**Kick-off: robotic coffee kiosk**

Hospital trusts and rail operators want hot and iced drinks sold day and night where they cannot staff a counter. They buy by tender. We'll offer a kiosk in which a robot makes the drink in full view and hands it over. Plan for 150 a year.

**Site**
- Bay 1,700 mm wide, 1,900 deep and 2,400 high, doors shut; service from the rear and sides.
- At most 750 kg, filled. Two people must be able to move it on a level floor.
- Indoors, 5 to 35 °C. One 230 V, 16 A socket; rated load 3,500 W. Electrical equipment to EN 60204-1.
- No water supply or drain: it carries at least 60 litres of drinking water and keeps its waste. An attendant calls daily.

**Must fit (width × depth × height)**
- Coffee machine 418 × 500 × 520 mm, ice maker 322 × 560 × 700, milk cooler 283 × 450 × 410. The buyers already maintain these.
- 12 oz cups: 90 mm rim, 76 mm across at 65 mm above the foot, 0.45 kg full; press-on lids.
- Menu display on VESA 100.
- Robot tool face ISO 9409-1-50-4-M6, payload 1 kg including its gripper.

**Public use**
- Screen, code reader and pick-up opening between 700 and 1,200 mm above the floor.
- No hand may reach the robot, even through the pick-up opening. Opening any door stops it; each side has an emergency stop.
- Moving parts within a customer's reach press with 100 N at most.
- At most 10 s from the finished drink being set down to the customer being able to take it.

**Support**
- Ten years of repair. Every moving unit must be replaceable on site, and we must control the spares.

We have a general machine builder's workshop with fabrication, machining, finishing and electrical assembly, and regular suppliers of castings, forgings, mouldings, printed parts, rubber, glazing, gears and circuit boards.

## Design

**What sizes the machine**

The robot carries a gripper and a full cup, about 0.9 kg, so I size it for 1 kg at the cup. The cabinet carries three heavy machines and over 60 kg of water. The hardest safety case is a hand in the pick-up opening while the robot works.

**1. Hand over through a lock**

A shelf behind a single shutter would let a hand into the robot's space. A light curtain alone would stop the robot at every sale. I use a chamber with two closures. The cup stands on a lift, which sinks 203 mm. A gate closes the hole in the deck, and only then does the shutter open. A safety relay cuts the drives whenever neither closure is shut.

- Time: 203/80 + 120/60 + 195/100 = 6.5 s.
- Lift and shutter have stepper motors with screws of 4 mm lead. Their drivers limit torque to 0.07 and 0.05 N m. At 63 % efficiency that gives 2π × 0.07 × 0.63/0.004 = 69 N, and 50 N.
- The shutter closes upward, against its own weight, with a rubber edge. A light curtain in front of it stops lift and shutter.
- The shutter's drive stands beside the opening. Spills run into a gutter.

**2. An arm in the middle of the deck**

The stations span 1,141 mm across and 615 mm in depth. A gantry would carry open rails and belts above open cups. A SCARA arm with the same 130 mm from tool face to cup needs two links of about 267 mm. With 45 mm half width its elbow sweeps 312 mm in plan, and the milk cooler's front is 330 mm from the robot's axis. That leaves only 18 mm, and it needs a vertical axis as well. A six-axis arm folds its elbow upward, and can lean back to swing the cup past the machines.

Links of 210, 210.5 and 159.5 mm reach 580 mm to the tool face and 710 mm to the cup. The farthest lid dropper is 663 mm from the base axis.

**3. One joint cartridge in two sizes**

A complete bought arm would save work, but its maker would control the spares. I build the arm from bought motors, reducers, bearings and brakes. All six joints share one pattern, and each cartridge comes out of its link as a unit.

| Joint | Needed, arm stretched level | Rated |
|---|---|---|
| J2 | 1 kg at 0.71 m, 7 N m; 7 kg of links at 0.29 m, 20 N m; total 27 N m | 0.4 × 100 × 0.7 = 28 N m |
| J3 | about 13 N m | 28 N m |
| J4, J5 | about 4.4 N m, for J4 with the wrist bent level to one side | 5 N m, the reducer's limit |

J1 and J6 work against inertia in these poses. Link masses are estimates. J2's peak of 37 N m leaves 10 N m for acceleration.

Strain wave reducers leave a hollow centre. An output tube of 8 mm bore takes two 24 V pairs and a CAN pair from board to board. Each board drives its motor and brake and reads both encoders.

**4. Cast links, printed covers**

The links are curved and hollow and have precise seats. Milling them from solid would waste most of the block, and a die-casting tool suits far more than 150 sets. So the five links are sand-cast in A356, heat-treated to T6, and milled at seats, joint faces and the rims under the covers. Most walls are 4 to 5 mm, draft is 2° and seats carry 2 mm of stock. The shoulder's open neck has side walls up to 16 mm thick at its waist, because J1's brake must stop the whole arm through it. Covers are printed in PA12, 2.5 mm thick.

**5. Two frames, split at the deck**

The lower frame is 40 × 40 × 2 mm steel tube. It carries the machines, water and arm. The upper frame has slim 20 × 60 mm posts, which keep the view open, and goes on after the arm. A bent 5 mm acrylic window wraps the front.

The arm stands on a 12 mm plate across two rails. Four castors are rated at 250 kg each; on a level floor they carry about 160 kg each. A bump can put half the weight, about 320 kg, on each of two diagonal castors, so the filled kiosk may only be rolled on level floors. For those, castors are chosen so that three can carry it all: 639/3 = 213 kg each, within their rating. Levelling feet take over on site.

**6. Water low, electrics apart**

Four 19 litre bottles give 76 litres. One pump fills a 5 litre tank; a second feeds the machines. If the bottles' manifold and the first pump lay lower than their water, a leak there could siphon out all 76 litres. So they hang with the fill valve from the arm's second rail, above the bottles, where a leak lets air in instead. Drains fall to a 28 litre canister. A 50 mm kerb surrounds the wet side. Around the vessels 25 mm would hold about 16 litres, less than one full bottle; 50 mm holds 16 × 50/25 = 32 litres, more than the largest vessel's 28. The switchgear is in an IP54 enclosure outside it. With about 150 W of losses, a 55 m³/h filter fan gives 150 × 3.1/55 = 8 K rise, or 43 °C in a 35 °C room.

**7. Load on the socket**

The three machines and the display take 2,750 W. Fuses hold the drive rail to 16 A, 384 W, and the control supply gives 240 W. At 90 % supply efficiency the total is 2,750 + 624/0.9 = 3,443 W, or 15 A.

**Making, at 150 a year**

- Frames: sawn, drilled and welded tube, powder-coated. Crush sleeves let bolts pass through it.
- Panels: laser-cut steel, mostly 1.5 mm, flat, bent or rolled. Bends stay simple; roof, side walls and the rear doors' skins are flat blanks.
- Deck, floor pan, chamber and gutter: stainless steel 304, for washing.
- Motor housings, rear plates, shafts, arm foot and tool flange: turned, with round profiles and pilots that centre their neighbours.
- Press pad and guides: acetal.
- Bought: the three machines, droppers, gripper, linear drives, screens, pumps, switchgear and safety devices.

**Assembly and service**

1. Weld and coat the frames; fit castors, feet and floor pan.
2. Fit enclosure, second pump, tank, deck and hatch unit.
3. Build the cartridges, fit them in their links, and join the arm from its foot outward.
4. Set the arm on the deck, then the upper frame with ceiling, rear wall and display, and bolt both down.
5. Fit dispensers and lid press; slide the machines in from behind and screw them down, since the arm works to taught points.
6. Fit skins, window and side doors; load bottles and bins; then fit roof, cable hooks, the first pump with its manifold and valve, and rear doors.
7. Test earthing and stops, and teach the stations.

Bottles and waste come out through the rear doors. Screwed covers in the skirt reach the hatch drives.

**Check against the brief**

- Bay: met. 1,487 mm wide over the stop buttons, 1,655 deep from screen pod to rear hinges, 2,115 high.
- Mass: estimated at 550 + 76 + 5 + 8 = 639 kg, filled with water and milk; to be weighed.
- Moving by two people: about 639 × 9.81 × 0.02 = 125 N to roll; to be tested.
- Supply: 3,443 W by calculation, under 2 % below the limit, with 90 % efficiency assumed for the supplies, which need at least 624/750 = 83 %; starting currents and power factor to be tested.
- EN 60204-1: to be tested.
- Temperature: to be tested at 5 °C and at 35 °C, in the enclosure and in the joints.
- Water: met, 76 litres.
- Waste: kept in a 28 litre canister and a 28 litre grounds bin; a day's filling to be tested.
- Machines, cups, display and tool face: met. The machines take 1,047 of the 1,388 mm between the posts, and 700 of the 986 mm under the ceiling. The 90 mm rim passes a 94 mm dropper bore, and the gripper closes to 66 mm on the 76 mm cup. The display has holes at 100 × 100 mm, the tool face four M6 on a 50 mm circle. Pressing on the lids is to be tested.
- Payload: to be tested. Held still at full reach, J2 needs 27 of 28 N m and J5 4.4 of 5 N m, with estimated link masses. Before release these must be worked out from the model, and the rating of J2's reducer confirmed, since the 28 N m counts only the motor.
- Customer heights: met. Screen 838 to 1,010 mm, reader 860 to 952, opening 840 to 1,022.
- Robot out of reach, door stops, emergency stops: provided; to be tested.
- Pressing force: the drives give 69 N at most on the lift and 50 N on the shutter, and the moving weights add about 15 N on the way down; impact to be tested.
- Handover: 6.5 s plus acceleration and the gripper's letting go; to be timed.
- On-site repair: provided for by the cartridges and screwed-in units; access to be tested. Ten-year supply agreements are still to be made.

**Weak spots that stay open**

- J2 has little continuous reserve; the controller must slow moves that would ask more than 28 N m of it on average. So far it limits only the bus current.
- A brake stop can put up to 0.9 × 100 = 90 N m on a large joint, over twice the motor's peak. Necks, screws and reducers must be calculated for this load before release, and then need a stop test.
- At 6 A a joint's motor bridge may run about 50 K above the brake body, whose own temperature in a 35 °C room has still to be worked out.
- The arm's rails flex. At full reach the cup may sag 1 to 5 mm, depending on how stiffly the rail ends hold. Teaching removes what repeats.
- Cups run out before water. The two magazines, 490 and 282 mm long, hold about 75 cups at an assumed 10 mm each. We must ask the buyers whether that lasts from one daily call to the next; if not, the magazines must grow.
- The wet tray holds what any one vessel can lose, but not two full ones; the rest would run out where people walk. A cracked bottle loses only its own 19 litres if the foot valve in its lance lets no water back; otherwise the other three could siphon into it through the manifold, 76 litres in all. This is to be tested; if water does come back, each lance's hose needs a check valve. Bottles and bins have to be lifted over its 50 mm kerb.
- The first pump has to draw water up about 0.8 m; its priming is to be tested. Should the fill valve stick open, the bottles could still siphon into the tank, whose top is lower, and from there into the tray. A siphon break after the valve must be added; it isn't in the model yet.
- Each upper post has one bolt at its foot, so the cabinet relies on its panels against racking; a push test must prove it, or each foot gets a second bolt.

design.py (build123d, millimetres) builds the pieces and their assembly, and ends with product, the parts list, where each made piece names the folder of its shop programs. Its other words: bodies: what moves as one, the first standing still; joins: how the copies of a body hold; joints: a tree, each at 0 in the pose drawn; stops: copies that meet at the end of a range; couples: gears, screws, belts and cables; cables: drawn only; order: each copy with the way it comes from, and how far; show: about six seconds of the product at work; yearly: how many are made in a year; spec: the ratings, loads, sizes and flows of such a product; drives: what moves each axis; tools: tool points with their payload. Part 1 of 6:

FILE: design.py
import functools
import math
from bisect import bisect
from itertools import accumulate
from types import SimpleNamespace

from build123d import *

# Robotic coffee kiosk. x runs to the customer's right, y from the front face backward, z up from the floor.

# ---------------------------------------------------------------- shared features
CUT = Mode.SUBTRACT
DOWNWARD = (Align.CENTER, Align.CENTER, Align.MAX)
UPWARD = (Align.CENTER, Align.CENTER, Align.MIN)
PITCH = {2.5: 0.45, 3: 0.5, 4: 0.7, 5: 0.8, 6: 1, 8: 1.25, 16: 2}
CLEAR = {2.5: 2.9, 3: 3.4, 4: 4.5, 5: 5.5, 6: 6.6, 8: 9, 16: 17.5}
SINK = {3: 6, 6: 11}  # counterbores for cap screws
LEAD_IN, EDGE, SLOT_PLAY = 0.5, 0.3, 1
UP, DOWN, LEFT, RIGHT, FRONT, BACK = (0, 0, 1), (0, 0, -1), (-1, 0, 0), (1, 0, 0), (0, -1, 0), (0, 1, 0)
SIDES = (1, -1)


def facing(at, way, x_dir=None):
    """A place whose z points along way: where a screw's head bears, or a hole starts."""
    return Location(Plane(at, x_dir=x_dir or (BACK if way[0] else RIGHT), z_dir=way))


def polar(r, angle):
    return r * math.cos(math.radians(angle)), r * math.sin(math.radians(angle))


def on_circle(d, angles, z=0, way=UP):
    return [facing((*polar(d / 2, a), z), way) for a in angles]


def within(frame, places):
    return [frame * p for p in places]


def block(x, y, z, r=0, along=Axis.Z, mode=Mode.ADD):
    """A box between two values on each axis; its edges along one axis may be rounded."""
    box = Solid.make_box(abs(x[1] - x[0]), abs(y[1] - y[0]), abs(z[1] - z[0]), Plane((min(x), min(y), min(z))))
    add(box.fillet(r, box.edges().filter_by(along)) if r else box, mode=mode)


def rod(d, z0, z1, at=Location(), mode=Mode.ADD):
    with Locations(at * Pos(0, 0, min(z0, z1))):
        Cylinder(d / 2, abs(z1 - z0), align=UPWARD, mode=mode)


def ring(outer, inner, z0, z1, at=Location(), mode=Mode.ADD):
    turned([(inner, z0), (outer, z0), (outer, z1), (inner, z1)], at, mode)


def outline(points, plane=Plane.XY):
    """A sketch through corners (u, v), or (u, v, radius) where one is rounded."""
    with BuildSketch(plane) as sketch:
        with BuildLine():
            Polyline(*[p[:2] for p in points], close=True)
        make_face()
        for u, v, r in (p for p in points if len(p) == 3):
            fillet(sketch.vertices().sort_by_distance((u, v, 0))[0], r)
    return sketch.sketch


def broken_ring(outer, inner, z0, z1):
    """A ring whose four edges are broken."""
    turned([(inner, z0 + EDGE), (inner + 2 * EDGE, z0), (outer - 2 * EDGE, z0), (outer, z0 + EDGE), (outer, z1 - EDGE), (outer - 2 * EDGE, z1), (inner + 2 * EDGE, z1), (inner, z1 - EDGE)])


def turned(profile, at=Location(), mode=Mode.ADD):
    """Revolves a profile of (diameter, z) or (diameter, z, radius) about the z axis of a place."""
    plane = Plane(at)
    revolve(outline([(p[0] / 2, *p[1:]) for p in profile], Plane(plane.origin, x_dir=plane.x_dir, z_dir=-plane.y_dir)), Axis(plane.origin, plane.z_dir), mode=mode)


def drill(places, d, depth, start=0):
    with Locations(*[p * Pos(0, 0, -start) for p in places]):
        Cylinder(d / 2, depth, align=DOWNWARD, mode=CUT)


def core_depth(m, depth):
    return depth + 3 * PITCH[m]


def tap(places, m, depth, start=0):
    """Blind threads, drilled three pitches deeper."""
    drill(places, m, depth, start)
    drill(places, m - PITCH[m], core_depth(m, depth), start)


def lead_in(d, at):
    """Breaks the mouth of a bore that opens toward the z of a place."""
    turned([(0, 0), (d + 2 * LEAD_IN, 0), (d, -LEAD_IN), (0, -LEAD_IN)], at, CUT)


def dowel_slot(d, at):
    """Holds a dowel across, and lets it find its own place along the x of a place, which points away from the pilot or the other dowel."""
    with BuildSketch(Plane(at)) as sketch:
        SlotOverall(d + SLOT_PLAY, d)
    return sketch.sketch


def break_edges(panel, t):
    """A panel's cut edges are broken on both faces before it is coated. Screw holes lie under heads, and stay as cut."""
    def across(edge):
        return math.isclose(edge.length, t, abs_tol=0.001)
    cuts = [face for face in panel.faces() if any(map(across, face.edges()))]
    chamfer([edge for face in cuts for edge in face.edges() if not across(edge) and not (edge.is_closed and edge.radius <= CLEAR[8] / 2)], EDGE)


def strip(points, t, plane=Plane.XY):
    """The section of a bent sheet. Points run counter-clockwise along one face and the metal lies to their left; (u, v, radius) gives that face's radius at a bend."""
    ways = [(Vector(b[:2]) - Vector(a[:2])).normalized() for a, b in zip(points, points[1:])]
    other = []
    for p, a, b in zip(points, ways[:1] + ways, ways + ways[-1:]):
        q = Vector(p[:2]) + Vector(-a.Y - b.Y, a.X + b.X) * (t / (1 + a.dot(b)))
        other.append((q.X, q.Y, *(r - math.copysign(t, a.cross(b).Z) for r in p[2:])))
    return outline([*points, *other[::-1]], plane)


def sweep_to(section, way, length, mode=Mode.ADD):
    extrude(section, length, dir=way, mode=mode)


def across_x(x):
    """A sketch plane with y and z as its axes."""
    return Plane.YZ.offset(x)


def across_y(y):
    """A sketch plane with x and z as its axes."""
    return Plane.XZ.offset(-y)


def across_z(z):
    return Plane.XY.offset(z)


# ---------------------------------------------------------------- standard parts
CAP_HEAD = {2.5: (4.5, 2), 3: (5.5, 2.5), 4: (7, 3), 5: (8.5, 4), 6: (10, 5), 8: (13, 6)}
BUTTON_HEAD = {3: (5.7, 1.65, 2), 4: (7.6, 2.2, 2.5), 6: (10.5, 3.3, 4), 8: (14, 4.4, 5)}
NUT = {4: (7, 3.2), 8: (13, 6.8), 16: (24, 14.8)}
SUNK_HEAD = 2.24  # diameters
TAPPING_D, TAPPING_PILOT, TAPPING_CLEAR = 4.8, 3.8, 5.5


def hexagon(across_flats, z0, z1, mode=Mode.ADD):
    with BuildSketch(across_z(z0)) as sketch:
        RegularPolygon(across_flats / 2, 6, major_radius=False)
    extrude(sketch.sketch, z1 - z0, mode=mode)


def shank(m, length):
    return [(m, 0), (m, 0.12 * m - length), (0.76 * m, -length), (0, -length)]


@functools.cache
def make_cap_screw(m, length):
    head, key = CAP_HEAD[m]
    with BuildPart() as screw:
        turned([(0, m), (0.9 * head, m), (head, 0.9 * m), (head, 0), *shank(m, length)])
        hexagon(key, 0.45 * m, m, CUT)
    return screw.part


@functools.cache
def make_button_screw(m, length):
    head, high, key = BUTTON_HEAD[m]
    with BuildPart() as screw:
        turned([(0, high), (0.5 * head, high), (0.85 * head, 0.55 * high), (head, 0.15 * high), (head, 0), *shank(m, length)])
        hexagon(key, 0.4 * high, high, CUT)
    return screw.part


@functools.cache
def make_sunk_screw(m, length):
    with BuildPart() as screw:
        turned([(0, 0), (SUNK_HEAD * m, 0), (m, -0.62 * m), *shank(m, length)[1:]])
        hexagon(2 * m / 3, -0.4 * m, 0, CUT)
    return screw.part


@functools.cache
def make_tapping_screw(length):
    with BuildPart() as screw:
        turned([(0, 4), (6.1, 4), (9.1, 2.3), (9.1, 0), (TAPPING_D, 0), (TAPPING_D, 3.8 - length), (1, -length), (0, -length)])
        block((-2.4, 2.4), (-0.5, 0.5), (2, 4), mode=CUT)
        block((-0.5, 0.5), (-2.4, 2.4), (2, 4), mode=CUT)
    return screw.part


@functools.cache
def make_nut(m, across_flats, high):
    with BuildPart() as nut:
        hexagon(across_flats, 0, high)
        rod(m, 0, high, mode=CUT)
    return nut.part


def make_nylon_nut():
    across_flats, high = NUT[8]
    with BuildPart() as nut:
        add(make_nut(8, across_flats, high))
        turned([(8, high), (12.2, high), (10.4, 9.2), (8, 9.2)])
    return nut.part


@functools.cache
def make_dowel(d, length):
    with BuildPart() as dowel:
        Cylinder(d / 2, length, align=UPWARD)
        chamfer(dowel.edges().filter_by(GeomType.CIRCLE), 0.1 * d)
    return dowel.part


# ---------------------------------------------------------------- joint cartridges
# z = 0 is the mouth of the barrel, and the cartridge lies toward +z. J1 to J3 are large, J4 to J6 small.
LARGE = SimpleNamespace(name="Large", barrel=96, ring=80, output=60, flexspline=42, body=66, stator=50, rotor=29,
                        mount_circle=74, mount_angles=(30, 90, 150, 210, 270, 330), hold_angles=(0, 180),
                        output_circle=50, output_angles=(30, 90, 150, 210, 270, 330), output_screw=4, output_length=14,
                        plate_circle=58, rated=28, peak=37)
SMALL = SimpleNamespace(name="Small", barrel=76, ring=62, output=46, flexspline=28, body=50, stator=38, rotor=23,
                        mount_circle=56, mount_angles=(45, 135, 225, 315), hold_angles=(0, 180),
                        output_circle=40, output_angles=(45, 135, 225, 315), output_screw=3, output_length=12,
                        plate_circle=44, rated=5, peak=11)
RATIO = 100  # at 70 % the large motor gives 28 N m at 6 A and 37 at 8 A; the small one 7 at 1.5 A, of which its reducer bears 5, and 11 at 2.4 A
SEAM = 4  # from a mouth to the face of the next link
PILOT = 2  # the output ring stands this deep in the next link
OUTPUT_Z = -SEAM - PILOT
OUTPUT_WALL = 6  # under the heads of the output screws
OUTPUT_INSIDE_Z = -1
RING_Z, SPLINE_Z, FLANGE_Z, SHOULDER_Z, SEAT_END_Z = 3.5, 11.5, 17.5, 22.5, 35
SEAM_RING_Z, SEAM_SPIGOT, SEAM_WALL = -3.5, 5, 3
MOUNT_THREAD = 7.5
BEARING_BORE, BEARING_D, BEARING_W, BEARING_LIP, BALL_CIRCLE, BALL_D = 15, 24, 5, 21, 19.5, 2.8  # 6802-2RS
BEARING_SEAT, FLOATING_SEAT = 23.99, 24.01  # M7 in front; H7 at the rear, where a wave washer pushes the outer ring forward
FRONT_BEARING_Z, REAR_BEARING_Z, PRELOAD_H = 18.5, 43.5, 1
SNAP_Z, PRELOAD_Z = FRONT_BEARING_Z + BEARING_W, REAR_BEARING_Z + BEARING_W
SNAP_GROOVE_D, SNAP_GROOVE_W, SNAP_T, SNAP_BORE, SNAP_GAP = 24.8, 1.1, 1, 21.3, 4  # snap ring for a 24 bore, behind the front bearing
FLOOR_OF_MOTOR_Z, STACK_Z, STACK, WINDING = 25.5, 29, 12, 3
CENTRING_H, CENTRING_W, CENTRING_PLAY, FLANGE_RELIEF = 2, 3, 0.02, 0.3  # H7 on g6 pilots: motor housing in reducer, brake in rear plate
SPIGOT_Z, HOUSING_END_Z, BRAKE_Z, BRAKE_END_Z = 44.5, 46.5, 51, 58
COUNTER_PLATE_Z, COUNTER_PLATE_D, BRAKE_BORE = PRELOAD_Z + PRELOAD_H, 38, 21.2
PLATE_ANGLES, PLATE_THREAD, PLATE_HEAD_Z = (0, 120, 240), 9.5, 55
SHAFT_Z, SHAFT_END_Z, SHAFT_SEAT, SHAFT_MIDDLE, SHAFT_COLLAR, SHAFT_BORE = 12, 60, 15.005, 17.5, 20, 11  # the seats are k5
HUB_BORE, HUB_FLATS, DISC_D, DISC_ROOM, DISC_FLOAT = 14.985, 18, 25, 2, 0.2
BUSH_D, BUSH_L = 12, 6  # ISO 2795 bush 10 x 12, which steadies the output tube at its encoder ring
BUSH_BORE = 10.03  # E7 as bought; its own press fit and that of the brake hub close it to size
ROTOR_RING_Z, READER_Z, OUTPUT_RING_Z, ENCODER_RING, ENCODER_D = 58.5, 60.5, 62.2, 1.5, 27
TUBE_D, TUBE_BORE, TUBE_COLLAR, TUBE_Z, TUBE_END_Z = 10, 8, 10.9, -5, 64
BOARD_Z, BOARD_T, BOARD_D, BOARD_HOLE = 66, 1.6, 48, 9
BOARD_CIRCLE, BOARD_ANGLES, POST_D, POST_PILOT = 41, (60, 180, 300), 5, 1
BRIDGE_AT, HEAT_SIZE, HEAT_PAD_T = (-4.5, -18.3), (10, 8, 7), 1.25  # the motor's bridge stands on the board, right over the heat block
HEAT_AT = Pos(*BRIDGE_AT, BRAKE_END_Z)
LEAD_AT, BRAKE_LEAD_AT, READER_LEAD_AT, LEAD_WAY, BOARD_NOTCH = (0, 15.5), (0, 19.7), (0, 22.6), 4.5, 5
CHAIN_PLUG, MOTOR_PLUG, READER_PLUG, BRAKE_PLUG = (16.5, 0), (2.7, -10), (-9.5, 14), (6.5, 10)
TUBE_PLUGS, CAN_PLUG, TOOL_PLUG = [(-12, -5.2), (-12, 5.2)], (-0.3, 8.6), (8.8, 2.8)  # each under 7 wide, so that finished leads pass the output tube one by one
DOWEL_D, DOWEL_L, DOWEL_DEPTH = 3, 8, 5
CABLE_WAY = 12
SLIP, GLUE_GAP, PRESS, SQUEEZE = 0.03, 0.04, 0.09, 0.3


def mount_screws(size):
    return on_circle(size.mount_circle, size.mount_angles, RING_Z, DOWN)


def hold_screws(size):
    return on_circle(size.mount_circle, size.hold_angles, RING_Z, DOWN)


def output_screws(size):
    return on_circle(size.output_circle, size.output_angles, OUTPUT_Z - OUTPUT_WALL, DOWN)


def plate_screws(size):
    return on_circle(size.plate_circle, PLATE_ANGLES, PLATE_HEAD_Z)


def dowel_place(size):
    return Pos(size.output_circle / 2, 0, OUTPUT_Z + DOWEL_DEPTH - DOWEL_L)


def output_slot(size, at=Location()):
    """The dowel's slot, on the floor of the next link's pilot."""
    return dowel_slot(DOWEL_D, at * Pos(size.output_circle / 2, 0, OUTPUT_Z))


BOARD_SCREWS = on_circle(BOARD_CIRCLE, BOARD_ANGLES, BOARD_Z + BOARD_T)


@functools.cache
def make_bearing_ring(large):
    """The fixed ring of the crossed roller bearing."""
    size = LARGE if large else SMALL
    race, middle = size.output + 0.1, (RING_Z + SPLINE_Z) / 2
    with BuildPart() as part:
        turned([(race, RING_Z), (size.ring - SLIP, RING_Z), (size.ring - SLIP, SPLINE_Z), (race, SPLINE_Z), (race, middle + 2), (race + 4, middle), (race, middle - 2)])
        drill(mount_screws(size) + hold_screws(size), CLEAR[3], SPLINE_Z - RING_Z)
    return part.part


@functools.cache
def make_circular_spline(large):
    size = LARGE if large else SMALL
    with BuildPart() as part:
        ring(size.ring - SLIP, size.flexspline + 0.2, SPLINE_Z, FLANGE_Z)
        ring(size.output, size.output - 2 * CENTRING_W - 1, FLANGE_Z - CENTRING_H - EDGE, FLANGE_Z, mode=CUT)
        drill(mount_screws(size) + hold_screws(size), CLEAR[3], FLANGE_Z - RING_Z)
    return part.part


def output_thread(size):
    return size.output_length - OUTPUT_WALL + 2


@functools.cache
def make_output_ring(large):
    """The turning ring of the crossed roller bearing, with the output face."""
    size = LARGE if large else SMALL
    d, middle, end = size.output - SLIP, (RING_Z + SPLINE_Z) / 2, SPLINE_Z - 0.3
    with BuildPart() as part:
        turned([(TUBE_BORE, OUTPUT_Z), (d - 1, OUTPUT_Z), (d, OUTPUT_Z + LEAD_IN), (d, middle - 2), (d + 4, middle), (d, middle + 2), (d, end),
                (size.flexspline + 2, end), (size.flexspline + 2, OUTPUT_INSIDE_Z), (TUBE_D, OUTPUT_INSIDE_Z), (TUBE_D, TUBE_Z), (TUBE_BORE, TUBE_Z)])
        drill(output_screws(size), size.output_screw, output_thread(size), OUTPUT_WALL)
        rod(DOWEL_D, 0, DOWEL_L, dowel_place(size), CUT)
    return part.part


@functools.cache
def make_flexspline(large):
    d = (LARGE if large else SMALL).flexspline
    with BuildPart() as part:
        turned([(TUBE_D, OUTPUT_INSIDE_Z), (d - 6, OUTPUT_INSIDE_Z), (d - 6, 0.5), (d - 0.6, 0.5), (d - 0.6, SPLINE_Z), (d, SPLINE_Z), (d, FLANGE_Z - LEAD_IN),
                (d - 1.6, FLANGE_Z - LEAD_IN), (d - 1.6, 1), (20, 1), (20, 2.5), (TUBE_D + 2 * EDGE, 2.5), (TUBE_D, 2.5 - EDGE)])
    return part.part


@functools.cache
def make_wave_generator(large):
    """Pressed on until its hub meets the front bearing's inner ring."""
    d, end = (LARGE if large else SMALL).flexspline - 1.7, FLANGE_Z - LEAD_IN
    with BuildPart() as part:
        ring(d, HUB_BORE, SHAFT_Z, end)
        ring(SHAFT_MIDDLE, HUB_BORE, end, FRONT_BEARING_Z)
        ring(d - 2.5, d - 7, end - 1, end, mode=CUT)
    return part.part


def motor_housing_profile(size):
    """A ring on its face centres it in the reducer; its flange is relieved, so that the reducer alone fits the link's bore."""
    flange, room, nose = size.ring - FLANGE_RELIEF, size.stator - 3, FLANGE_Z - CENTRING_H
    pilot, hollow = size.output - CENTRING_PLAY, size.output - 2 * CENTRING_W
    return [(BEARING_LIP, FLANGE_Z), (hollow, FLANGE_Z), (hollow, nose), (pilot - 1, nose), (pilot, nose + LEAD_IN), (pilot, FLANGE_Z),
            (flange - 0.6, FLANGE_Z), (flange, FLANGE_Z + 0.3), (flange, SHOULDER_Z - LEAD_IN), (flange - 1, SHOULDER_Z), (size.body, SHOULDER_Z),
            (size.body, HOUSING_END_Z - LEAD_IN), (size.body - 1, HOUSING_END_Z), (size.stator + 0.6, HOUSING_END_Z), (size.stator, HOUSING_END_Z - 0.3), (size.stator, STACK_Z), (room, STACK_Z),
            (room, FLOOR_OF_MOTOR_Z), (BEARING_D + 0.6, FLOOR_OF_MOTOR_Z), (BEARING_SEAT, FLOOR_OF_MOTOR_Z - 0.3), (BEARING_SEAT, FRONT_BEARING_Z), (BEARING_LIP, FRONT_BEARING_Z)]


@functools.cache
def make_motor_housing(large):
    size = LARGE if large else SMALL
    with BuildPart() as part:
        turned(motor_housing_profile(size))
        rod(SNAP_GROOVE_D, SNAP_Z, SNAP_Z + SNAP_GROOVE_W, mode=CUT)
        drill(mount_screws(size), CLEAR[3], SHOULDER_Z - RING_Z)
        drill(hold_screws(size), 3, SHOULDER_Z - RING_Z)
        tap(plate_screws(size), 2.5, PLATE_THREAD, PLATE_HEAD_Z - HOUSING_END_Z)
    return part.part


def make_snap_ring():
    """With the housing's lip it locates the front bearing both ways, against the wave generator's thrust."""
    with BuildPart() as part:
        ring(SNAP_GROOVE_D, SNAP_BORE, SNAP_Z, SNAP_Z + SNAP_T)
        block((0, SNAP_GROOVE_D), (-SNAP_GAP / 2, SNAP_GAP / 2), (SNAP_Z, SNAP_Z + SNAP_T), mode=CUT)
    return part.part


@functools.cache
def make_stator(large):
    size = LARGE if large else SMALL
    with BuildPart() as part:
        broken_ring(size.stator - GLUE_GAP, size.rotor + 0.8, STACK_Z, STACK_Z + STACK)
        turned([(size.rotor + 2, STACK_Z - WINDING, 1), (size.stator - 4, STACK_Z - WINDING, 1), (size.stator - 4, STACK_Z + STACK + WINDING, 1), (size.rotor + 2, STACK_Z + STACK + WINDING, 1)])
    return part.part


@functools.cache
def make_rotor(large):
    with BuildPart() as part:
        ring((LARGE if large else SMALL).rotor, SHAFT_MIDDLE + GLUE_GAP, STACK_Z, STACK_Z + STACK)
    return part.part


RING_SEAT = BEARING_BORE - SLIP  # the rotor's encoder ring is bonded on it
SHAFT_PROFILE = [(SHAFT_BORE, SHAFT_Z), (SHAFT_SEAT - 1, SHAFT_Z), (SHAFT_SEAT, SHAFT_Z + LEAD_IN), (SHAFT_SEAT, FRONT_BEARING_Z + BEARING_W), (SHAFT_MIDDLE - 0.6, FRONT_BEARING_Z + BEARING_W),
                 (SHAFT_MIDDLE, FRONT_BEARING_Z + BEARING_W + 0.3), (SHAFT_MIDDLE, STACK_Z - 2), (SHAFT_COLLAR, STACK_Z - 2), (SHAFT_COLLAR, STACK_Z), (SHAFT_MIDDLE, STACK_Z),
                 (SHAFT_MIDDLE, REAR_BEARING_Z - 0.3), (SHAFT_MIDDLE - 0.6, REAR_BEARING_Z), (SHAFT_SEAT, REAR_BEARING_Z), (SHAFT_SEAT, ROTOR_RING_Z), (RING_SEAT, ROTOR_RING_Z),
                 (RING_SEAT, SHAFT_END_Z - 0.3), (RING_SEAT - 0.6, SHAFT_END_Z), (BUSH_D + 0.6, SHAFT_END_Z), (BUSH_D, SHAFT_END_Z - 0.3), (BUSH_D, SHAFT_END_Z - BUSH_L), (SHAFT_BORE, SHAFT_END_Z - BUSH_L)]


@functools.cache
def make_rotor_shaft():
    with BuildPart() as part:
        turned(SHAFT_PROFILE)
    return part.part


def make_tube_bush():
    with BuildPart() as part:
        broken_ring(BUSH_D + SLIP, BUSH_BORE, SHAFT_END_Z - BUSH_L, SHAFT_END_Z)
    return part.part


@functools.cache
def make_inner_ring():
    with BuildPart() as part:
        broken_ring(17.9, BEARING_BORE, 0, BEARING_W)
        with Locations((0, 0, BEARING_W / 2)):
            Torus(BALL_CIRCLE / 2, BALL_D / 2 + SLIP, mode=CUT)
    return part.part


@functools.cache
def make_outer_ring():
    with BuildPart() as part:
        broken_ring(BEARING_D, 18.4, 0, BEARING_W)
        with Locations((0, 0, BEARING_W / 2)):
            Torus(BALL_CIRCLE / 2, BALL_D / 2)
    return part.part


def make_wave_washer():
    with BuildPart() as part:
        ring(BEARING_D - 0.4, BEARING_LIP - 1, PRELOAD_Z, COUNTER_PLATE_Z)
    return part.part


def rear_plate_profile(size):
    spigot, recess = size.stator - SLIP, COUNTER_PLATE_D + CENTRING_PLAY
    return [(BEARING_D + 0.6, SPIGOT_Z), (spigot - 1, SPIGOT_Z), (spigot, SPIGOT_Z + LEAD_IN), (spigot, HOUSING_END_Z), (size.body, HOUSING_END_Z), (size.body, BRAKE_Z - 0.3), (size.body - 0.6, BRAKE_Z),
            (recess + 0.6, BRAKE_Z), (recess, BRAKE_Z - 0.3), (recess, COUNTER_PLATE_Z - 0.1), (FLOATING_SEAT, COUNTER_PLATE_Z - 0.1), (FLOATING_SEAT, SPIGOT_Z + 0.3)]


@functools.cache
def make_rear_plate(large):
    size = LARGE if large else SMALL
    with BuildPart() as part:
        turned(rear_plate_profile(size))
        drill(plate_screws(size), CLEAR[2.5], PLATE_HEAD_Z - HOUSING_END_Z)
        rod(LEAD_WAY, SPIGOT_Z, BRAKE_Z, Pos(LEAD_AT), CUT)
    return part.part


@functools.cache
def make_brake(large):
    """The disc lies between armature and steel counter plate. That plate is the brake's pilot in the rear plate, and seats the wave washer."""
    size = LARGE if large else SMALL
    with BuildPart() as part:
        turned([(DISC_D + 0.4, BRAKE_Z), (size.body, BRAKE_Z), (size.body, BRAKE_END_Z), (BRAKE_BORE, BRAKE_END_Z), (BRAKE_BORE, BRAKE_Z + DISC_ROOM), (DISC_D + 0.4, BRAKE_Z + DISC_ROOM)])
        turned([(BRAKE_BORE, COUNTER_PLATE_Z), (COUNTER_PLATE_D - 2 * EDGE, COUNTER_PLATE_Z), (COUNTER_PLATE_D, COUNTER_PLATE_Z + EDGE), (COUNTER_PLATE_D, BRAKE_Z), (BRAKE_BORE, BRAKE_Z)])
        drill(plate_screws(size), CLEAR[2.5], PLATE_HEAD_Z - BRAKE_Z)
        drill(plate_screws(size), 6.6, 4, -4)
        drill(BOARD_SCREWS, 2.5, BOARD_Z + BOARD_T - BRAKE_Z)
        drill(BOARD_SCREWS, POST_D + SLIP, BOARD_Z + BOARD_T - BRAKE_END_Z + POST_PILOT)
        rod(LEAD_WAY, COUNTER_PLATE_Z, BRAKE_END_Z, Pos(LEAD_AT), CUT)
    return part.part


def make_brake_hub():
    """Pressed on until it meets the rear bearing's inner ring; the rotor's encoder ring stops on its other end."""
    with BuildPart() as part:
        rod(SHAFT_MIDDLE, PRELOAD_Z, ROTOR_RING_Z)
        hexagon(HUB_FLATS, BRAKE_Z + DISC_FLOAT, BRAKE_Z + DISC_ROOM - DISC_FLOAT)
        rod(HUB_BORE, PRELOAD_Z, ROTOR_RING_Z, mode=CUT)
    return part.part


@functools.cache
def make_brake_disc():
    """Floats on the hub's hexagon, so that the brake clamps both of its faces."""
    with BuildPart() as part:
        rod(DISC_D, BRAKE_Z + DISC_FLOAT, BRAKE_Z + DISC_ROOM - DISC_FLOAT)
        hexagon(HUB_FLATS + 2 * SLIP, BRAKE_Z, BRAKE_Z + DISC_ROOM, CUT)
    return part.part


def make_heat_block():
    """Takes the bridge's heat from the vias under it, through a soft pad, into brake, motor housing and link: about 10 K/W, or 50 K at 6 A. Brake and pad lie on the drawn faces of its bar."""
    with BuildPart() as part:
        Box(*HEAT_SIZE, align=UPWARD)
    return part.part


def make_heat_pad():
    with BuildPart() as part:
        Box(*HEAT_SIZE[:2], HEAT_PAD_T, align=UPWARD)
    return part.part


@functools.cache
def make_encoder_ring(bore):
    with BuildPart() as part:
        ring(ENCODER_D, bore, 0, ENCODER_RING)
    return part.part


@functools.cache
def make_encoder_reader():
    with BuildPart() as part:
        ring(BOARD_D, SHAFT_BORE + 1, READER_Z, READER_Z + 1.2)
        rod(LEAD_WAY, READER_Z, BOARD_Z, Pos(LEAD_AT), CUT)
        rod(2.5, READER_Z, BOARD_Z, Pos(BRAKE_LEAD_AT), CUT)
        with Locations(HEAT_AT * Pos(0, -1)):
            Box(HEAT_SIZE[0] + 1, HEAT_SIZE[1] + 2.6, HEAT_SIZE[2], align=UPWARD, mode=CUT)
        for angle in BOARD_ANGLES:
            rod(POST_D, BRAKE_END_Z - POST_PILOT, BOARD_Z, Pos(polar(BOARD_CIRCLE / 2, angle)))
        drill(BOARD_SCREWS, CLEAR[2.5], BOARD_Z + BOARD_T - BRAKE_Z)
    return part.part


TUBE_SEAT = TUBE_D - SLIP
TUBE_OUTSIDE = [(TUBE_SEAT - 2 * EDGE, TUBE_Z), (TUBE_SEAT, TUBE_Z + EDGE), (TUBE_SEAT, READER_Z), (TUBE_COLLAR, READER_Z), (TUBE_COLLAR, OUTPUT_RING_Z), (TUBE_SEAT, OUTPUT_RING_Z),
                (TUBE_SEAT, TUBE_END_Z - EDGE), (TUBE_SEAT - 2 * EDGE, TUBE_END_Z)]


@functools.cache
def make_output_tube():
    """Stops on a lip in the output ring and runs in the rotor shaft's bush; the encoder ring is centred on its ground end, and stops on its collar."""
    with BuildPart() as part:
        turned([(TUBE_BORE, TUBE_Z), *TUBE_OUTSIDE, (TUBE_BORE, TUBE_END_Z)])
    return part.part


@functools.cache
def make_drive_board():
    with BuildPart() as part:
        ring(BOARD_D, BOARD_HOLE, 0, BOARD_T)
        rod(BOARD_NOTCH, 0, BOARD_T, Pos(LEAD_AT), CUT)
        block((-BOARD_NOTCH / 2, BOARD_NOTCH / 2), (LEAD_AT[1], BOARD_D), (0, BOARD_T), mode=CUT)
        drill(on_circle(BOARD_CIRCLE, BOARD_ANGLES, BOARD_T), 2.7, BOARD_T)
    return part.part


def seam_ring_profile(size):
    spigot = size.ring + 2 * SEAM_WALL + PRESS
    return [(size.ring + 2, SEAM_RING_Z), (size.barrel - 2, SEAM_RING_Z), (size.barrel - 1, SEAM_RING_Z + LEAD_IN), (size.barrel - 1, 0), (spigot, 0), (spigot, SEAM_SPIGOT - 1), (spigot - 1, SEAM_SPIGOT - LEAD_IN),
            (size.ring + 1, SEAM_SPIGOT - LEAD_IN), (size.ring + 1, SEAM_RING_Z + LEAD_IN)]


@functools.cache
def make_seam_ring(large):
    """Carries the lip seal. The next link stands half a millimetre off it, and keeps it from creeping out."""
    with BuildPart() as part:
        turned(seam_ring_profile(LARGE if large else SMALL))
    return part.part


@functools.cache
def make_lip_seal(large):
    size = LARGE if large else SMALL
    outer, lip = size.ring + 1 + SQUEEZE, size.output - 2 * SQUEEZE
    with BuildPart() as part:
        turned([(outer, -3), (outer, -EDGE), (outer - 2 * EDGE, 0), (outer - 3, 0), (outer - 3, -1.8), (lip + 4, -1.8), (lip + 1.5, -0.3), (lip, -0.8), (lip + 3, -3)])
    return part.part


def make_lead_sleeve():
    """Lines the motor leads' way through rear plate and brake."""
    with BuildPart() as part:
        ring(LEAD_WAY + 0.1, 3.5, SPIGOT_Z, BRAKE_END_Z, Pos(LEAD_AT))
    return part.part


def make_cable_bush():
    """Lines the cable way of a neck, where the bus bends out of the output tube."""
    bore, d, seat_z = TUBE_BORE, CABLE_WAY + SQUEEZE, OUTPUT_Z - OUTPUT_WALL
    with BuildPart() as part:
        turned([(bore, OUTPUT_Z - 0.2), (d, OUTPUT_Z - 0.2), (d, seat_z), (d + 4, seat_z), (d + 4, seat_z - 1.5), (bore, seat_z - 1.5)])
    return part.part


# ---------------------------------------------------------------- arm
# In each link x runs along it, y along the cross axis toward the neck, and z is the way the pattern is drawn.
SHOULDER_HEIGHT, UPPER_ARM, ELBOW_OFFSET, FOREARM, WRIST = 187, 210, 6, 210.5, 159.5
FOOT_D, FOOT_H, FOOT_CIRCLE, FOOT_LUG = 124, 18, 110, 8
J1_MOUTH, J2_MOUTH, J3_MOUTH, J4_MOUTH, J5_MOUTH, J6_MOUTH = FOOT_H + SEAM, 24, 24 + ELBOW_OFFSET, 124.5, 26, 121.5
BARREL_LENGTH, CAP_LENGTH = 69, 13
LARGE_SPLIT, SMALL_SPLIT = 50, 45  # where a side cover meets its neck
CAST_WALL, COVER_WALL, DRAFT = 4.5, 2.5, 2
FOREARM_FACE = J4_MOUTH + SEAM - FOREARM

# Rows: x, y from, y to, y of the widest line, half height, fullness toward -y, fullness toward +y.
SHOULDER_ROWS = ((J1_MOUTH, -48, 48, 0, 48, 2, 2), (78, -48, 48, 0, 48, 2, 2), (92, -47, 49, 1, 48, 2, 2), (103, -41, 54, 7, 47, 2, 2.2), (110, -25, 58, 17, 46, 2, 2.5),
                 (114, 3, 60, 30, 46, 2.2, 2.8), (120, 23, 62, 39, 46.5, 3, 3), (132, 30, 64, 42, 48, 4, 3.2), (SHOULDER_HEIGHT, 30, 64, 42, 48, 4, 3.2))
# The shoulder's neck is open under its cover, and thick side walls carry the arm when J1's brake stops it
SHOULDER_WAIST = 32
SHOULDER_ROOM = ((J1_MOUTH + SEAT_END_Z, -43, 43, 0, 43, 2, 2), (80, -43, 43, 0, 43, 2, 2), (92, -42, 44, 1, 43, 2, 2), (100, -37, 47, 5, 41, 2, 2.1), (106, -22, 50, 16, 38, 2, 2.3),
                 (110, 5, 52, 30, 34, 2.2, 2.5), (117, 27, 56, 41, SHOULDER_WAIST, 2.8, 2.8), (132, 35, 60, 44, SHOULDER_WAIST, 4, 3), (155, 35, 60, 44, SHOULDER_WAIST, 4, 3),
                 (SHOULDER_HEIGHT, 35, 60, 44, 43, 4, 3))
UPPER_ARM_ROWS = ((0, -41, 20, -10, 45, 3, 3), (28, -41, 20, -10, 44, 3, 3), (50, -39, 21, -9, 40, 3, 3), (68, -35, 25, -5, 36.5, 3, 3), (88, -25, 37, 6, 36, 3, 3),
                  (108, -9, 50, 20, 39.5, 3, 3), (128, 11, 59, 33, 44, 3.2, 3.1), (152, 28, 62, 41, 47, 3.8, 3.2), (175, 30, 62, 42, 48, 4, 3.2), (UPPER_ARM, 30, 62, 42, 48, 4, 3.2))
UPPER_ARM_ROOM = ((30, -36, -14, -25, 28, 3, 3), (42, -35, -10, -22, 32, 3, 3), (54, -33, 10, -11, 33, 3, 3), (68, -30, 19, -5, 31.5, 3, 3), (88, -19, 31, 6, 31, 3, 3),
                  (108, -2, 44, 20, 34.5, 3, 3), (128, 18, 54, 35, 39, 3.2, 3), (152, 33, 58, 43, 42, 3.8, 3), (175, 35, 58, 44, 43, 4, 3), (UPPER_ARM, 35, 58, 44, 43, 4, 3))
ELBOW_ROWS = ((0, -35, 26, -4, 45, 3, 3), (30, -36, 27, -4, 44.5, 2.8, 2.8), (52, -37, 30, -3, 41, 2.3, 2.3), (72, -38, 33, -2, 38.5, 2.1, 2.1), (95, -38, 38, 0, 38, 2, 2), (J4_MOUTH, -38, 38, 0, 38, 2, 2))
ELBOW_ROOM = ((28, -31, -9, -20, 20, 2.5, 2.5), (41, -31, -7, -19, 24, 2.5, 2.5), (44, -32, 14, -8, 30, 2.4, 2.4), (47, -32, 23.5, -3, 33, 2.3, 2.3), (72, -33, 28, -2, 34, 2.1, 2.1), (J4_MOUTH - SEAT_END_Z, -33, 32, 0, 33, 2, 2))
FOREARM_ROWS = ((FOREARM_FACE, -38, 38, 0, 38, 2, 2), (-75, -38, 39, 0, 38, 2, 2), (-68, -33, 42, 7, 37.5, 2, 2.2), (-63, -12, 45, 22, 37, 2, 2.5), (-58, 11, 48, 33, 37, 2.2, 2.8),
                (-50, 26, 52, 38, 38, 3, 3), (-38, 32, 55, 40, 38, 4, 3.2), (0, 32, 56, 40, 38, 4, 3.2))
FOREARM_ROOM = ((FOREARM_FACE + 6, -9, 31, 10, 8, 2.6, 2.6), (-70, -9, 36, 14, 9, 2.6, 2.6), (-65, 8, 38, 26, 10, 2.4, 2.4), (-59, 22, 40.5, 33, 18, 2.4, 2.4),
                (-55, 27, 42, 36, 25, 2.6, 2.6), (-52, 30.5, 48, 39, 29, 2.8, 2.8), (-38, 36, 51, 42, 33, 4, 3), (0, 36, 52, 42, 33, 4, 3))
WRIST_ROWS = ((0, -38, 22, -7, 35.5, 3, 3), (24, -39, 24, -6, 36, 2.7, 2.7), (44, -38, 28, -3, 36, 2.3, 2.3), (62, -38, 31, -1, 36, 2.1, 2.1), (86, -38, 38, 0, 38, 2, 2), (J6_MOUTH, -38, 38, 0, 38, 2, 2))
WRIST_ROOM = ((20, -33, -13, -23, 16, 2.5, 2.5), (33, -33, -10, -21, 20, 2.5, 2.5), (36, -33, 8, -11, 27, 2.4, 2.4), (41, -33, 22, -4, 31, 2.3, 2.3), (62, -33, 26.5, -1, 31, 2.1, 2.1), (J6_MOUTH - SEAT_END_Z, -33, 33, 0, 33, 2, 2))


def section(x, y0, y1, widest, half, n0, n1):
    """A link's outline across x. Where it is fuller than an ellipse, its sides lean in from the parting by the draft."""
    lean = min(math.tan(math.radians(DRAFT)) * half * min((n0 + n1) / 2 - 2, 1), 0.3 * min(y1 - widest, widest - y0))
    fine = []
    for k in range(401):
        c, s = math.cos(k * math.pi / 400), math.sin(k * math.pi / 400) * (0 < k < 400)
        side, n = (y1 - widest, n1) if c > 0 else (y0 - widest, n0)
        rise = s ** (2 / n)
        fine.append((widest + (side - math.copysign(lean * rise, side)) * abs(c) ** (2 / n), half * rise))
    run = [0, *accumulate(math.dist(a, b) for a, b in zip(fine, fine[1:]))]
    spots = [(bisect(run, s := run[-1] * k / 14) - 1, s) for k in range(1, 14)]
    points = [fine[0], *([u + (v - u) * (s - run[i]) / (run[i + 1] - run[i]) for u, v in zip(fine[i], fine[i + 1])] for i, s in spots), fine[-1]]
    return Wire([Edge.make_spline([Vector(x, y, side * z) for y, z in points], [Vector(0, -lean, side * way * half).normalized() * (run[-1] / 14) for way in (1, -1)],
                                  parameters=list(range(15)), scale=False) for side in SIDES])


def knuckle(row):
    """Rows that close a neck round its joint's axis, with the same soft edges as its sides."""
    x, y0, y1, widest, half, n0, n1 = row
    return [(x + half * u, widest + (y0 - widest) * (1 - u ** n0) ** (1 / n0), widest + (y1 - widest) * (1 - u ** n1) ** (1 / n1), widest, half * math.sqrt(1 - u * u),
             2.2 + (n0 - 2.2) * (1 - u * u), 2.2 + (n1 - 2.2) * (1 - u * u)) for u in (0.2, 0.4, 0.6, 0.75, 0.86, 0.93, 0.97, 0.99)]


def even(rows, count=34):
    """Rows at even steps, on curves that pass through the given ones and never overshoot them."""
    steps = [math.hypot(b[0] - a[0], max(abs(v - u) for u, v in zip(a[1:5], b[1:5]))) for a, b in zip(rows, rows[1:])]
    rates = [[(v - u) / h for u, v in zip(a, b)] for a, b, h in zip(rows, rows[1:], steps)]
    slopes = [rates[0], *([2 * p * q / (p + q) if p * q > 0 else 0 for p, q in zip(a, b)] for a, b in zip(rates, rates[1:])), rates[-1]]
    out = []
    for i in range(count):
        s, k = i * sum(steps) / (count - 1), 0
        while k < len(steps) - 1 and s > steps[k]:
            s, k = s - steps[k], k + 1
        t, h = s / steps[k], steps[k]
        out.append([(1 + 2 * t) * (1 - t) ** 2 * a + t * (1 - t) ** 2 * h * p + t * t * (3 - 2 * t) * b + t * t * (t - 1) * h * q for a, b, p, q in zip(rows[k], rows[k + 1], slopes[k], slopes[k + 1])])
    return out


@functools.cache
def flowing(rows, neck=False):
    """A smooth solid through the rows; a neck ends in a knuckle."""
    return Solid.make_loft([section(*row) for row in even([*rows, *knuckle(rows[-1])] if neck else rows, 34 if neck else 20)])


# Each cartridge in the link that houses it, and in the link that its output ring is bolted to; z points into the barrel.
J1_SEAT = facing((J1_MOUTH, 0, 0), RIGHT, BACK)
J2_SEAT, J2_OUTPUT = facing((0, J2_MOUTH, 0), FRONT, RIGHT), facing((SHOULDER_HEIGHT, J2_MOUTH, 0), FRONT, RIGHT)
J3_SEAT, J3_OUTPUT = facing((0, J3_MOUTH, 0), FRONT, RIGHT), facing((UPPER_ARM, J3_MOUTH - ELBOW_OFFSET, 0), FRONT, RIGHT)
J4_SEAT, J4_OUTPUT = facing((J4_MOUTH, 0, 0), LEFT, FRONT), facing((J4_MOUTH - FOREARM, 0, 0), LEFT, FRONT)
J5_SEAT = J5_OUTPUT = facing((0, J5_MOUTH, 0), FRONT, RIGHT)
J6_SEAT = facing((J6_MOUTH, 0, 0), LEFT, FRONT)
FLANGE_TURN = 22.5  # sets the tool's holes and dowel between the output screws
J1_OUTPUT, J6_OUTPUT = Pos(0, 0, J1_MOUTH), J6_SEAT * Rot(0, 0, FLANGE_TURN)

ARM_AT = (-47, 360, 1070)
HEADING, J2_POSE, J3_POSE, J5_POSE = 32, 63, 117, 90
J4_POSE = 90 - HEADING
SHOULDER_FRAME = Location(Plane(ARM_AT, x_dir=UP, z_dir=(*polar(1, HEADING - 90), 0)))
UPPER_ARM_FRAME = SHOULDER_FRAME * Pos(SHOULDER_HEIGHT, 0) * Rot(0, -J2_POSE, 0)
ELBOW_FRAME = UPPER_ARM_FRAME * Pos(UPPER_ARM, -ELBOW_OFFSET) * Rot(0, -J3_POSE, 0)
FOREARM_FRAME = ELBOW_FRAME * Pos(FOREARM, 0) * Rot(-J4_POSE, 0, 0)
WRIST_FRAME = FOREARM_FRAME * Rot(0, J5_POSE, 0)

# Each casting: its rows, the cartridges in line with it and across it, and the neck that carries the next one.
# Where the wall runs out flat under the cover, its rim is milled back to a blunt edge, through corners (x, z, radius) on one side
SHOULDER = SimpleNamespace(rows=SHOULDER_ROWS, room=SHOULDER_ROOM, inline=(LARGE, J1_SEAT), across=None, neck=(LARGE, J2_OUTPUT), split=LARGE_SPLIT,
                           screws=((SHOULDER_HEIGHT + 39, 0), (140, 38), (140, -38)), rim=((102, 6, 20), (113.5, 30, 12), (133, 30, 7)))
UPPER = SimpleNamespace(rows=UPPER_ARM_ROWS, room=UPPER_ARM_ROOM, inline=None, across=(LARGE, J2_SEAT), neck=(LARGE, J3_OUTPUT), split=LARGE_SPLIT,
                        screws=((UPPER_ARM + 39, 0), (156, 37), (156, -37)), rim=((115, 24, 30), (136, 38.5, 20), (150, 41, 7)))
ELBOW = SimpleNamespace(rows=ELBOW_ROWS, room=ELBOW_ROOM, inline=(SMALL, J4_SEAT), across=(LARGE, J3_SEAT), neck=None)
FORE = SimpleNamespace(rows=FOREARM_ROWS, room=FOREARM_ROOM, inline=None, across=None, neck=(SMALL, J5_OUTPUT), split=SMALL_SPLIT,
                       screws=((30, 0), (-42, 29), (-42, -29)), rim=None)
WRIST_LINK = SimpleNamespace(rows=WRIST_ROWS, room=WRIST_ROOM, inline=(SMALL, J6_SEAT), across=(SMALL, J5_SEAT), neck=None)
STOCK = 2  # left on the castings for the mill
BOSS_D, COVER_THREAD, COVER_BORE, CAP_ANGLES = 9, 6.5, 6.2, (60, 180, 300)
ACCESS_D = 6.5
RIM_DEPTH, COVER_LAND = 4, 1  # a cover ends in a square land instead of a feather edge


def cover_screws(link):
    return [facing((x, link.split + COVER_WALL, z), BACK) for x, z in link.screws]


def cap_screws(size):
    return on_circle(size.barrel - 13, CAP_ANGLES, BARREL_LENGTH + COVER_WALL)


def rim_relief(link):
    return outline([*link.rim, *((x, -z, r) for x, z, r in link.rim[::-1])], across_y(link.split))


def head_room(size):
    return size.output_circle + 2 * size.output_screw + 2


def link_outside(link):
    """The skin of a link, before its side cover is parted from it."""
    with BuildPart() as skin:
        add(flowing(link.rows, bool(link.neck)))
        if link.across:
            size, at = link.across
            rod(size.barrel, 0, BARREL_LENGTH, at)
        if link.neck:
            size, at = link.neck
            rod(size.barrel - 7, -SEAM, -SEAM - 10, at)
    return skin.part


def mouth_core(size, start):
    return [(0, start), (size.ring - 2 * STOCK, start), (size.ring - 2 * STOCK, SHOULDER_Z - STOCK - 1), (size.body - 2 * STOCK + 1, SHOULDER_Z - STOCK), (size.body - 2 * STOCK + 1, SEAT_END_Z - 1)]


def link_room(link, beyond=1):
    """What the sand core leaves hollow; it runs past the open ends by beyond."""
    with BuildPart() as room:
        add(flowing(link.room, bool(link.neck)))
        if link.inline:
            size, at = link.inline
            turned([*mouth_core(size, -beyond), (size.body - 2 * STOCK + 1, SEAT_END_Z + 3), (0, SEAT_END_Z + 3)], at)
        if link.across:
            size, at = link.across
            bore = size.barrel - 2 * CAST_WALL
            turned([*mouth_core(size, -beyond), (bore, SEAT_END_Z + 1, 3), (bore, BARREL_LENGTH + beyond), (0, BARREL_LENGTH + beyond)], at)
            drill(within(at, cap_screws(size)), BOSS_D, BARREL_LENGTH - SHOULDER_Z + STOCK, COVER_WALL - STOCK - 1)
        if link.neck:
            size, at = link.neck
            pad = OUTPUT_Z - OUTPUT_WALL
            turned([(0, 0), (head_room(size) + 8, 0), (head_room(size) + 8, pad + 2), (head_room(size) + 2, pad - 1.7), (0, pad - 2.2)], at, CUT)
            drill(cover_screws(link), BOSS_D, 30, -STOCK - 1)
    return room.part


def machine_mouth(size, at):
    """The seats for a cartridge and its seam ring."""
    seam, bore = size.ring + 2 * SEAM_WALL, size.body + 1
    turned([(0, 0), (seam + 2 * LEAD_IN, 0), (seam, LEAD_IN), (seam, SEAM_SPIGOT), (size.ring + 2 * LEAD_IN, SEAM_SPIGOT), (size.ring, SEAM_SPIGOT + LEAD_IN), (size.ring, SHOULDER_Z),
            (bore, SHOULDER_Z), (bore, SEAT_END_Z + 1.5), (0, SEAT_END_Z + 1.5)], at, CUT)
    tap(within(at, mount_screws(size)), 3, MOUNT_THREAD, SHOULDER_Z - RING_Z)


def machine_output(size, at):
    """The pilot, screw holes, dowel slot and cable way of a face that sits on an output ring."""
    rod(size.output, -SEAM, OUTPUT_Z, at, CUT)
    lead_in(size.output, at * Pos(0, 0, -SEAM))
    drill(within(at, output_screws(size)), CLEAR[size.output_screw], OUTPUT_WALL)
    extrude(output_slot(size, at), -OUTPUT_WALL - 0.5, mode=CUT)
    rod(CABLE_WAY, OUTPUT_Z, OUTPUT_Z - OUTPUT_WALL - 3, at, CUT)


def casting(link):
    """A link as cast, heat-treated to T6 and machined."""
    add(link_outside(link))
    add(link_room(link), mode=CUT)
    for size, at in filter(None, (link.inline, link.across)):
        machine_mouth(size, at)
    if link.across:
        size, at = link.across
        rod(size.barrel + 4, 0, -SEAM, at, CUT)
        tap(within(at, cap_screws(size)), 3, COVER_THREAD, COVER_WALL)
    if link.neck:
        size, at = link.neck
        block((-300, 300), (link.split, 100), (-100, 100), mode=CUT)
        if link.rim:
            sweep_to(rim_relief(link), FRONT, RIM_DEPTH, CUT)
        machine_output(size, at)
        rod(head_room(size), OUTPUT_Z - OUTPUT_WALL, -40, at, CUT)
        tap(cover_screws(link), 3, COVER_THREAD, COVER_WALL)


def make_shoulder():
    with BuildPart() as part:
        casting(SHOULDER)
    return part.part


def make_upper_arm():
    with BuildPart() as part:
        casting(UPPER)
    return part.part


def make_elbow():
    with BuildPart() as part:
        casting(ELBOW)
    return part.part

def make_forearm():
    with BuildPart() as part:
        casting(FORE)
        machine_output(SMALL, J4_OUTPUT)
        drill(within(J4_OUTPUT, output_screws(SMALL)), ACCESS_D, 30, -30)
    return part.part


def make_wrist():
    with BuildPart() as part:
        casting(WRIST_LINK)
    return part.part


def make_side_cover(link):
    """The part of a neck's skin that lies beyond the split, hollowed round three screw posts."""
    inner = tuple((x, y0 + COVER_WALL, y1 - COVER_WALL - 0.3, widest, half - COVER_WALL, n0, n1) for x, y0, y1, widest, half, n0, n1 in link.rows)
    with BuildPart() as room:
        add(flowing(inner, True))
        drill(cover_screws(link), BOSS_D, 40, -30)
    with BuildPart() as cover:
        add(flowing(link.rows, True))
        block((-300, 300), (-100, link.split + COVER_LAND), (-100, 100), mode=CUT)
        add(room.part, mode=CUT)
        sweep_to(cover.faces().filter_by(Plane.XZ), FRONT, COVER_LAND)
        drill(cover_screws(link), CLEAR[3], COVER_WALL)
        drill(cover_screws(link), COVER_BORE, 30, -30)
    return cover.part


@functools.cache
def make_end_cap(large):
    size = LARGE if large else SMALL
    end, edge, inside = BARREL_LENGTH + CAP_LENGTH, CAP_LENGTH - 2, size.barrel - 2 * COVER_WALL
    with BuildPart() as room:
        turned([(0, BARREL_LENGTH), (inside, BARREL_LENGTH), (inside, end - COVER_WALL, edge - COVER_WALL), (0, end - COVER_WALL)])
        drill(cap_screws(size), BOSS_D, 30, -20)
    with BuildPart() as cap:
        turned([(0, BARREL_LENGTH), (size.barrel, BARREL_LENGTH), (size.barrel, end, edge), (0, end)])
        add(room.part, mode=CUT)
        drill(cap_screws(size), CLEAR[3], COVER_WALL)
        drill(cap_screws(size), COVER_BORE, 20, -20)
    return cap.part


FOOT_BOLTS = on_circle(FOOT_CIRCLE, (45, 135, 225, 315), FOOT_LUG)
FOOT_DOWELS, FOOT_DOWEL_D, FOOT_DOWEL_L = on_circle(84, (0, 180)), 6, 16  # one stands in a reamed hole of the foot, the other in a slot
ARM_SOCKET_D, ARM_SOCKET_PITCH, ARM_SOCKET_Z, ARM_SOCKET_GRIP, ARM_SOCKET_NOSE, ARM_PLUG_L = 16, 1.5, FOOT_H - PILOT - OUTPUT_WALL, 5, 10, 50  # M16 x 1.5
FOOT_PROFILE = [(LARGE.output + 4, 0), (FOOT_D - 1, 0), (FOOT_D, LEAD_IN), (FOOT_D, 6), (FOOT_D - 20, FOOT_H), (LARGE.output + 1, FOOT_H), (LARGE.output, FOOT_H - LEAD_IN), (LARGE.output, FOOT_H - PILOT),
                (ARM_SOCKET_D, FOOT_H - PILOT), (ARM_SOCKET_D, ARM_SOCKET_Z), (LARGE.output + 4, ARM_SOCKET_Z)]


def make_arm_foot():
    with BuildPart() as part:
        turned(FOOT_PROFILE)
        drill(within(J1_OUTPUT, output_screws(LARGE)), CLEAR[LARGE.output_screw], OUTPUT_WALL)
        extrude(output_slot(LARGE, J1_OUTPUT), -OUTPUT_WALL, mode=CUT)
        drill(FOOT_BOLTS, CLEAR[6], FOOT_LUG)
        drill(FOOT_BOLTS, SINK[6], FOOT_H, -FOOT_H)
        drill(FOOT_DOWELS[:1], FOOT_DOWEL_D, FOOT_H, -FOOT_H)
        extrude(dowel_slot(FOOT_DOWEL_D, FOOT_DOWELS[1]), FOOT_H, mode=CUT)
    return part.part


def make_arm_socket():
    with BuildPart() as part:
        rod(ARM_SOCKET_D, -ARM_SOCKET_NOSE, ARM_SOCKET_Z + ARM_SOCKET_GRIP)
        hexagon(19, ARM_SOCKET_Z - 3, ARM_SOCKET_Z)
    return part.part


def make_arm_plug():
    with BuildPart() as part:
        turned([(0, -ARM_PLUG_L), (12, -ARM_PLUG_L), (20, 12 - ARM_PLUG_L), (22, 12 - ARM_PLUG_L), (22, 0), (ARM_SOCKET_D, 0), (ARM_SOCKET_D, -ARM_SOCKET_NOSE), (0, -ARM_SOCKET_NOSE)])
    return part.part


# The tool face is ISO 9409-1-50-4-M6.
TOOL_D, TOOL_FACE_Z, TOOL_PILOT, TOOL_CIRCLE, TOOL_THREAD = 72, J6_MOUTH - WRIST, 31.5, 50, 11
TOOL_HOLES = on_circle(TOOL_CIRCLE, [a - FLANGE_TURN for a in (45, 135, 225, 315)], TOOL_FACE_Z, DOWN)
TOOL_DOWEL_AT, TOOL_DOWEL_D, TOOL_DOWEL_L, TOOL_DOWEL_DEPTH = Pos(*polar(TOOL_CIRCLE / 2, 90 - FLANGE_TURN), TOOL_FACE_Z), 6, 12, 7
TOOL_SOCKET, SOCKET_SEAT, SOCKET_THREAD, SOCKET_WAY = facing((1 - TOOL_D / 2, 0, -19), LEFT), 12, 10, 22
TOOL_PROFILE = [(TOOL_PILOT + 1, TOOL_FACE_Z), (TOOL_D - 4, TOOL_FACE_Z), (TOOL_D, TOOL_FACE_Z + 2), (TOOL_D, -SEAM - LEAD_IN), (TOOL_D - 1, -SEAM), (SMALL.output + 1, -SEAM), (SMALL.output, -SEAM - LEAD_IN),
                (SMALL.output, OUTPUT_Z), (CABLE_WAY + 8, OUTPUT_Z), (CABLE_WAY + 8, OUTPUT_Z - OUTPUT_WALL), (TOOL_PILOT, OUTPUT_Z - OUTPUT_WALL), (TOOL_PILOT, TOOL_FACE_Z + LEAD_IN)]


def make_tool_flange():
    with BuildPart() as part:
        turned(TOOL_PROFILE)
        drill(output_screws(SMALL), CLEAR[3], OUTPUT_WALL)
        drill(output_screws(SMALL), SINK[3], 40, -40)
        extrude(output_slot(SMALL), -DOWEL_DEPTH, mode=CUT)
        tap(TOOL_HOLES, 6, TOOL_THREAD)
        rod(TOOL_DOWEL_D, 0, TOOL_DOWEL_DEPTH, TOOL_DOWEL_AT, CUT)
        drill([TOOL_SOCKET], SOCKET_SEAT, 2, -2)
        drill([TOOL_SOCKET], 8, SOCKET_THREAD)
        drill([TOOL_SOCKET], 8 - PITCH[8], SOCKET_WAY)
    return part.part


def make_tool_socket():
    with BuildPart() as part:
        turned([(0, -7), (8, -7), (8, 0), (11, 0), (11, 2.5), (8, 2.5), (8, 7), (0, 7)])
    return part.part


# ---------------------------------------------------------------- gripper
# x runs from the tool face toward the cup, the jaws move along y, and z points down.
GRIPPER_FRAME = WRIST_FRAME * Pos(WRIST, 0)
GRIPPER_L, GRIPPER_HALF, GRIPPER_FLANGE, JAW_FACE, JAW_END, RACK_END = 62, 33, 8, 21, 82, 31
CUP_X, CUP_R, PAD_T, FINGER_W, FINGER_T, FINGER_ROOT = 130, 38, 2, 7, 10, 6  # a 12 oz cup is 76 across, 65 above its foot
JAW_SHUT, JAW_OPEN = -5, 15  # the pads close to 66, and open round a lid of 98
FINGER_TIP, PAD_ANGLES = 52, (58, 140)
GRIPPER_SCREWS = [facing((GRIPPER_FLANGE, *polar(TOOL_CIRCLE / 2, a)), RIGHT) for a in (45, 135, 225, 315)]
FINGER_SCREWS = [facing((x, JAW_FACE + FINGER_ROOT, 0), BACK) for x in (68, 75)]
JAW_SIDES = [Rot(0, 0, 0), Rot(180, 0, 0)]


def make_gripper_case():
    with BuildPart() as part:
        block((0, GRIPPER_L), (-GRIPPER_HALF, GRIPPER_HALF), (-GRIPPER_HALF, GRIPPER_HALF), 20, Axis.X)
        rod(TOOL_PILOT - SLIP, 0, 4, facing((0, 0, 0), LEFT))
        drill(GRIPPER_SCREWS, CLEAR[6], GRIPPER_FLANGE)
        drill(GRIPPER_SCREWS, SINK[6], GRIPPER_L, -GRIPPER_L)
        rod(TOOL_DOWEL_D + SLIP, 0, -TOOL_DOWEL_DEPTH, Pos(-WRIST, 0) * J6_OUTPUT * TOOL_DOWEL_AT, CUT)
        for s in SIDES:
            block((50, 57), (-RACK_END, RACK_END), (s * 0.7, s * 7), mode=CUT)
        block((57, GRIPPER_L), (-RACK_END, RACK_END), (-5, 5), mode=CUT)
    return part.part


@functools.cache
def make_gripper_jaw():
    neck = RACK_END - JAW_OPEN
    with BuildPart() as part:
        block((50.05, 56.95), (-RACK_END - JAW_SHUT, neck), (0.75, 6.95))
        block((56.95, GRIPPER_L + 0.2), (7, neck), (0.75, 4.95))
        block((57.45, GRIPPER_L + 0.2), (7, neck), (-4.95, 0.75))
        block((GRIPPER_L + 0.2, JAW_END), (7, JAW_FACE), (-6, 6))
        drill(FINGER_SCREWS, 3, 8, FINGER_ROOT)
    return part.part


def round_cup(r, angle):
    x, y = polar(r, angle)
    return CUP_X + x, y
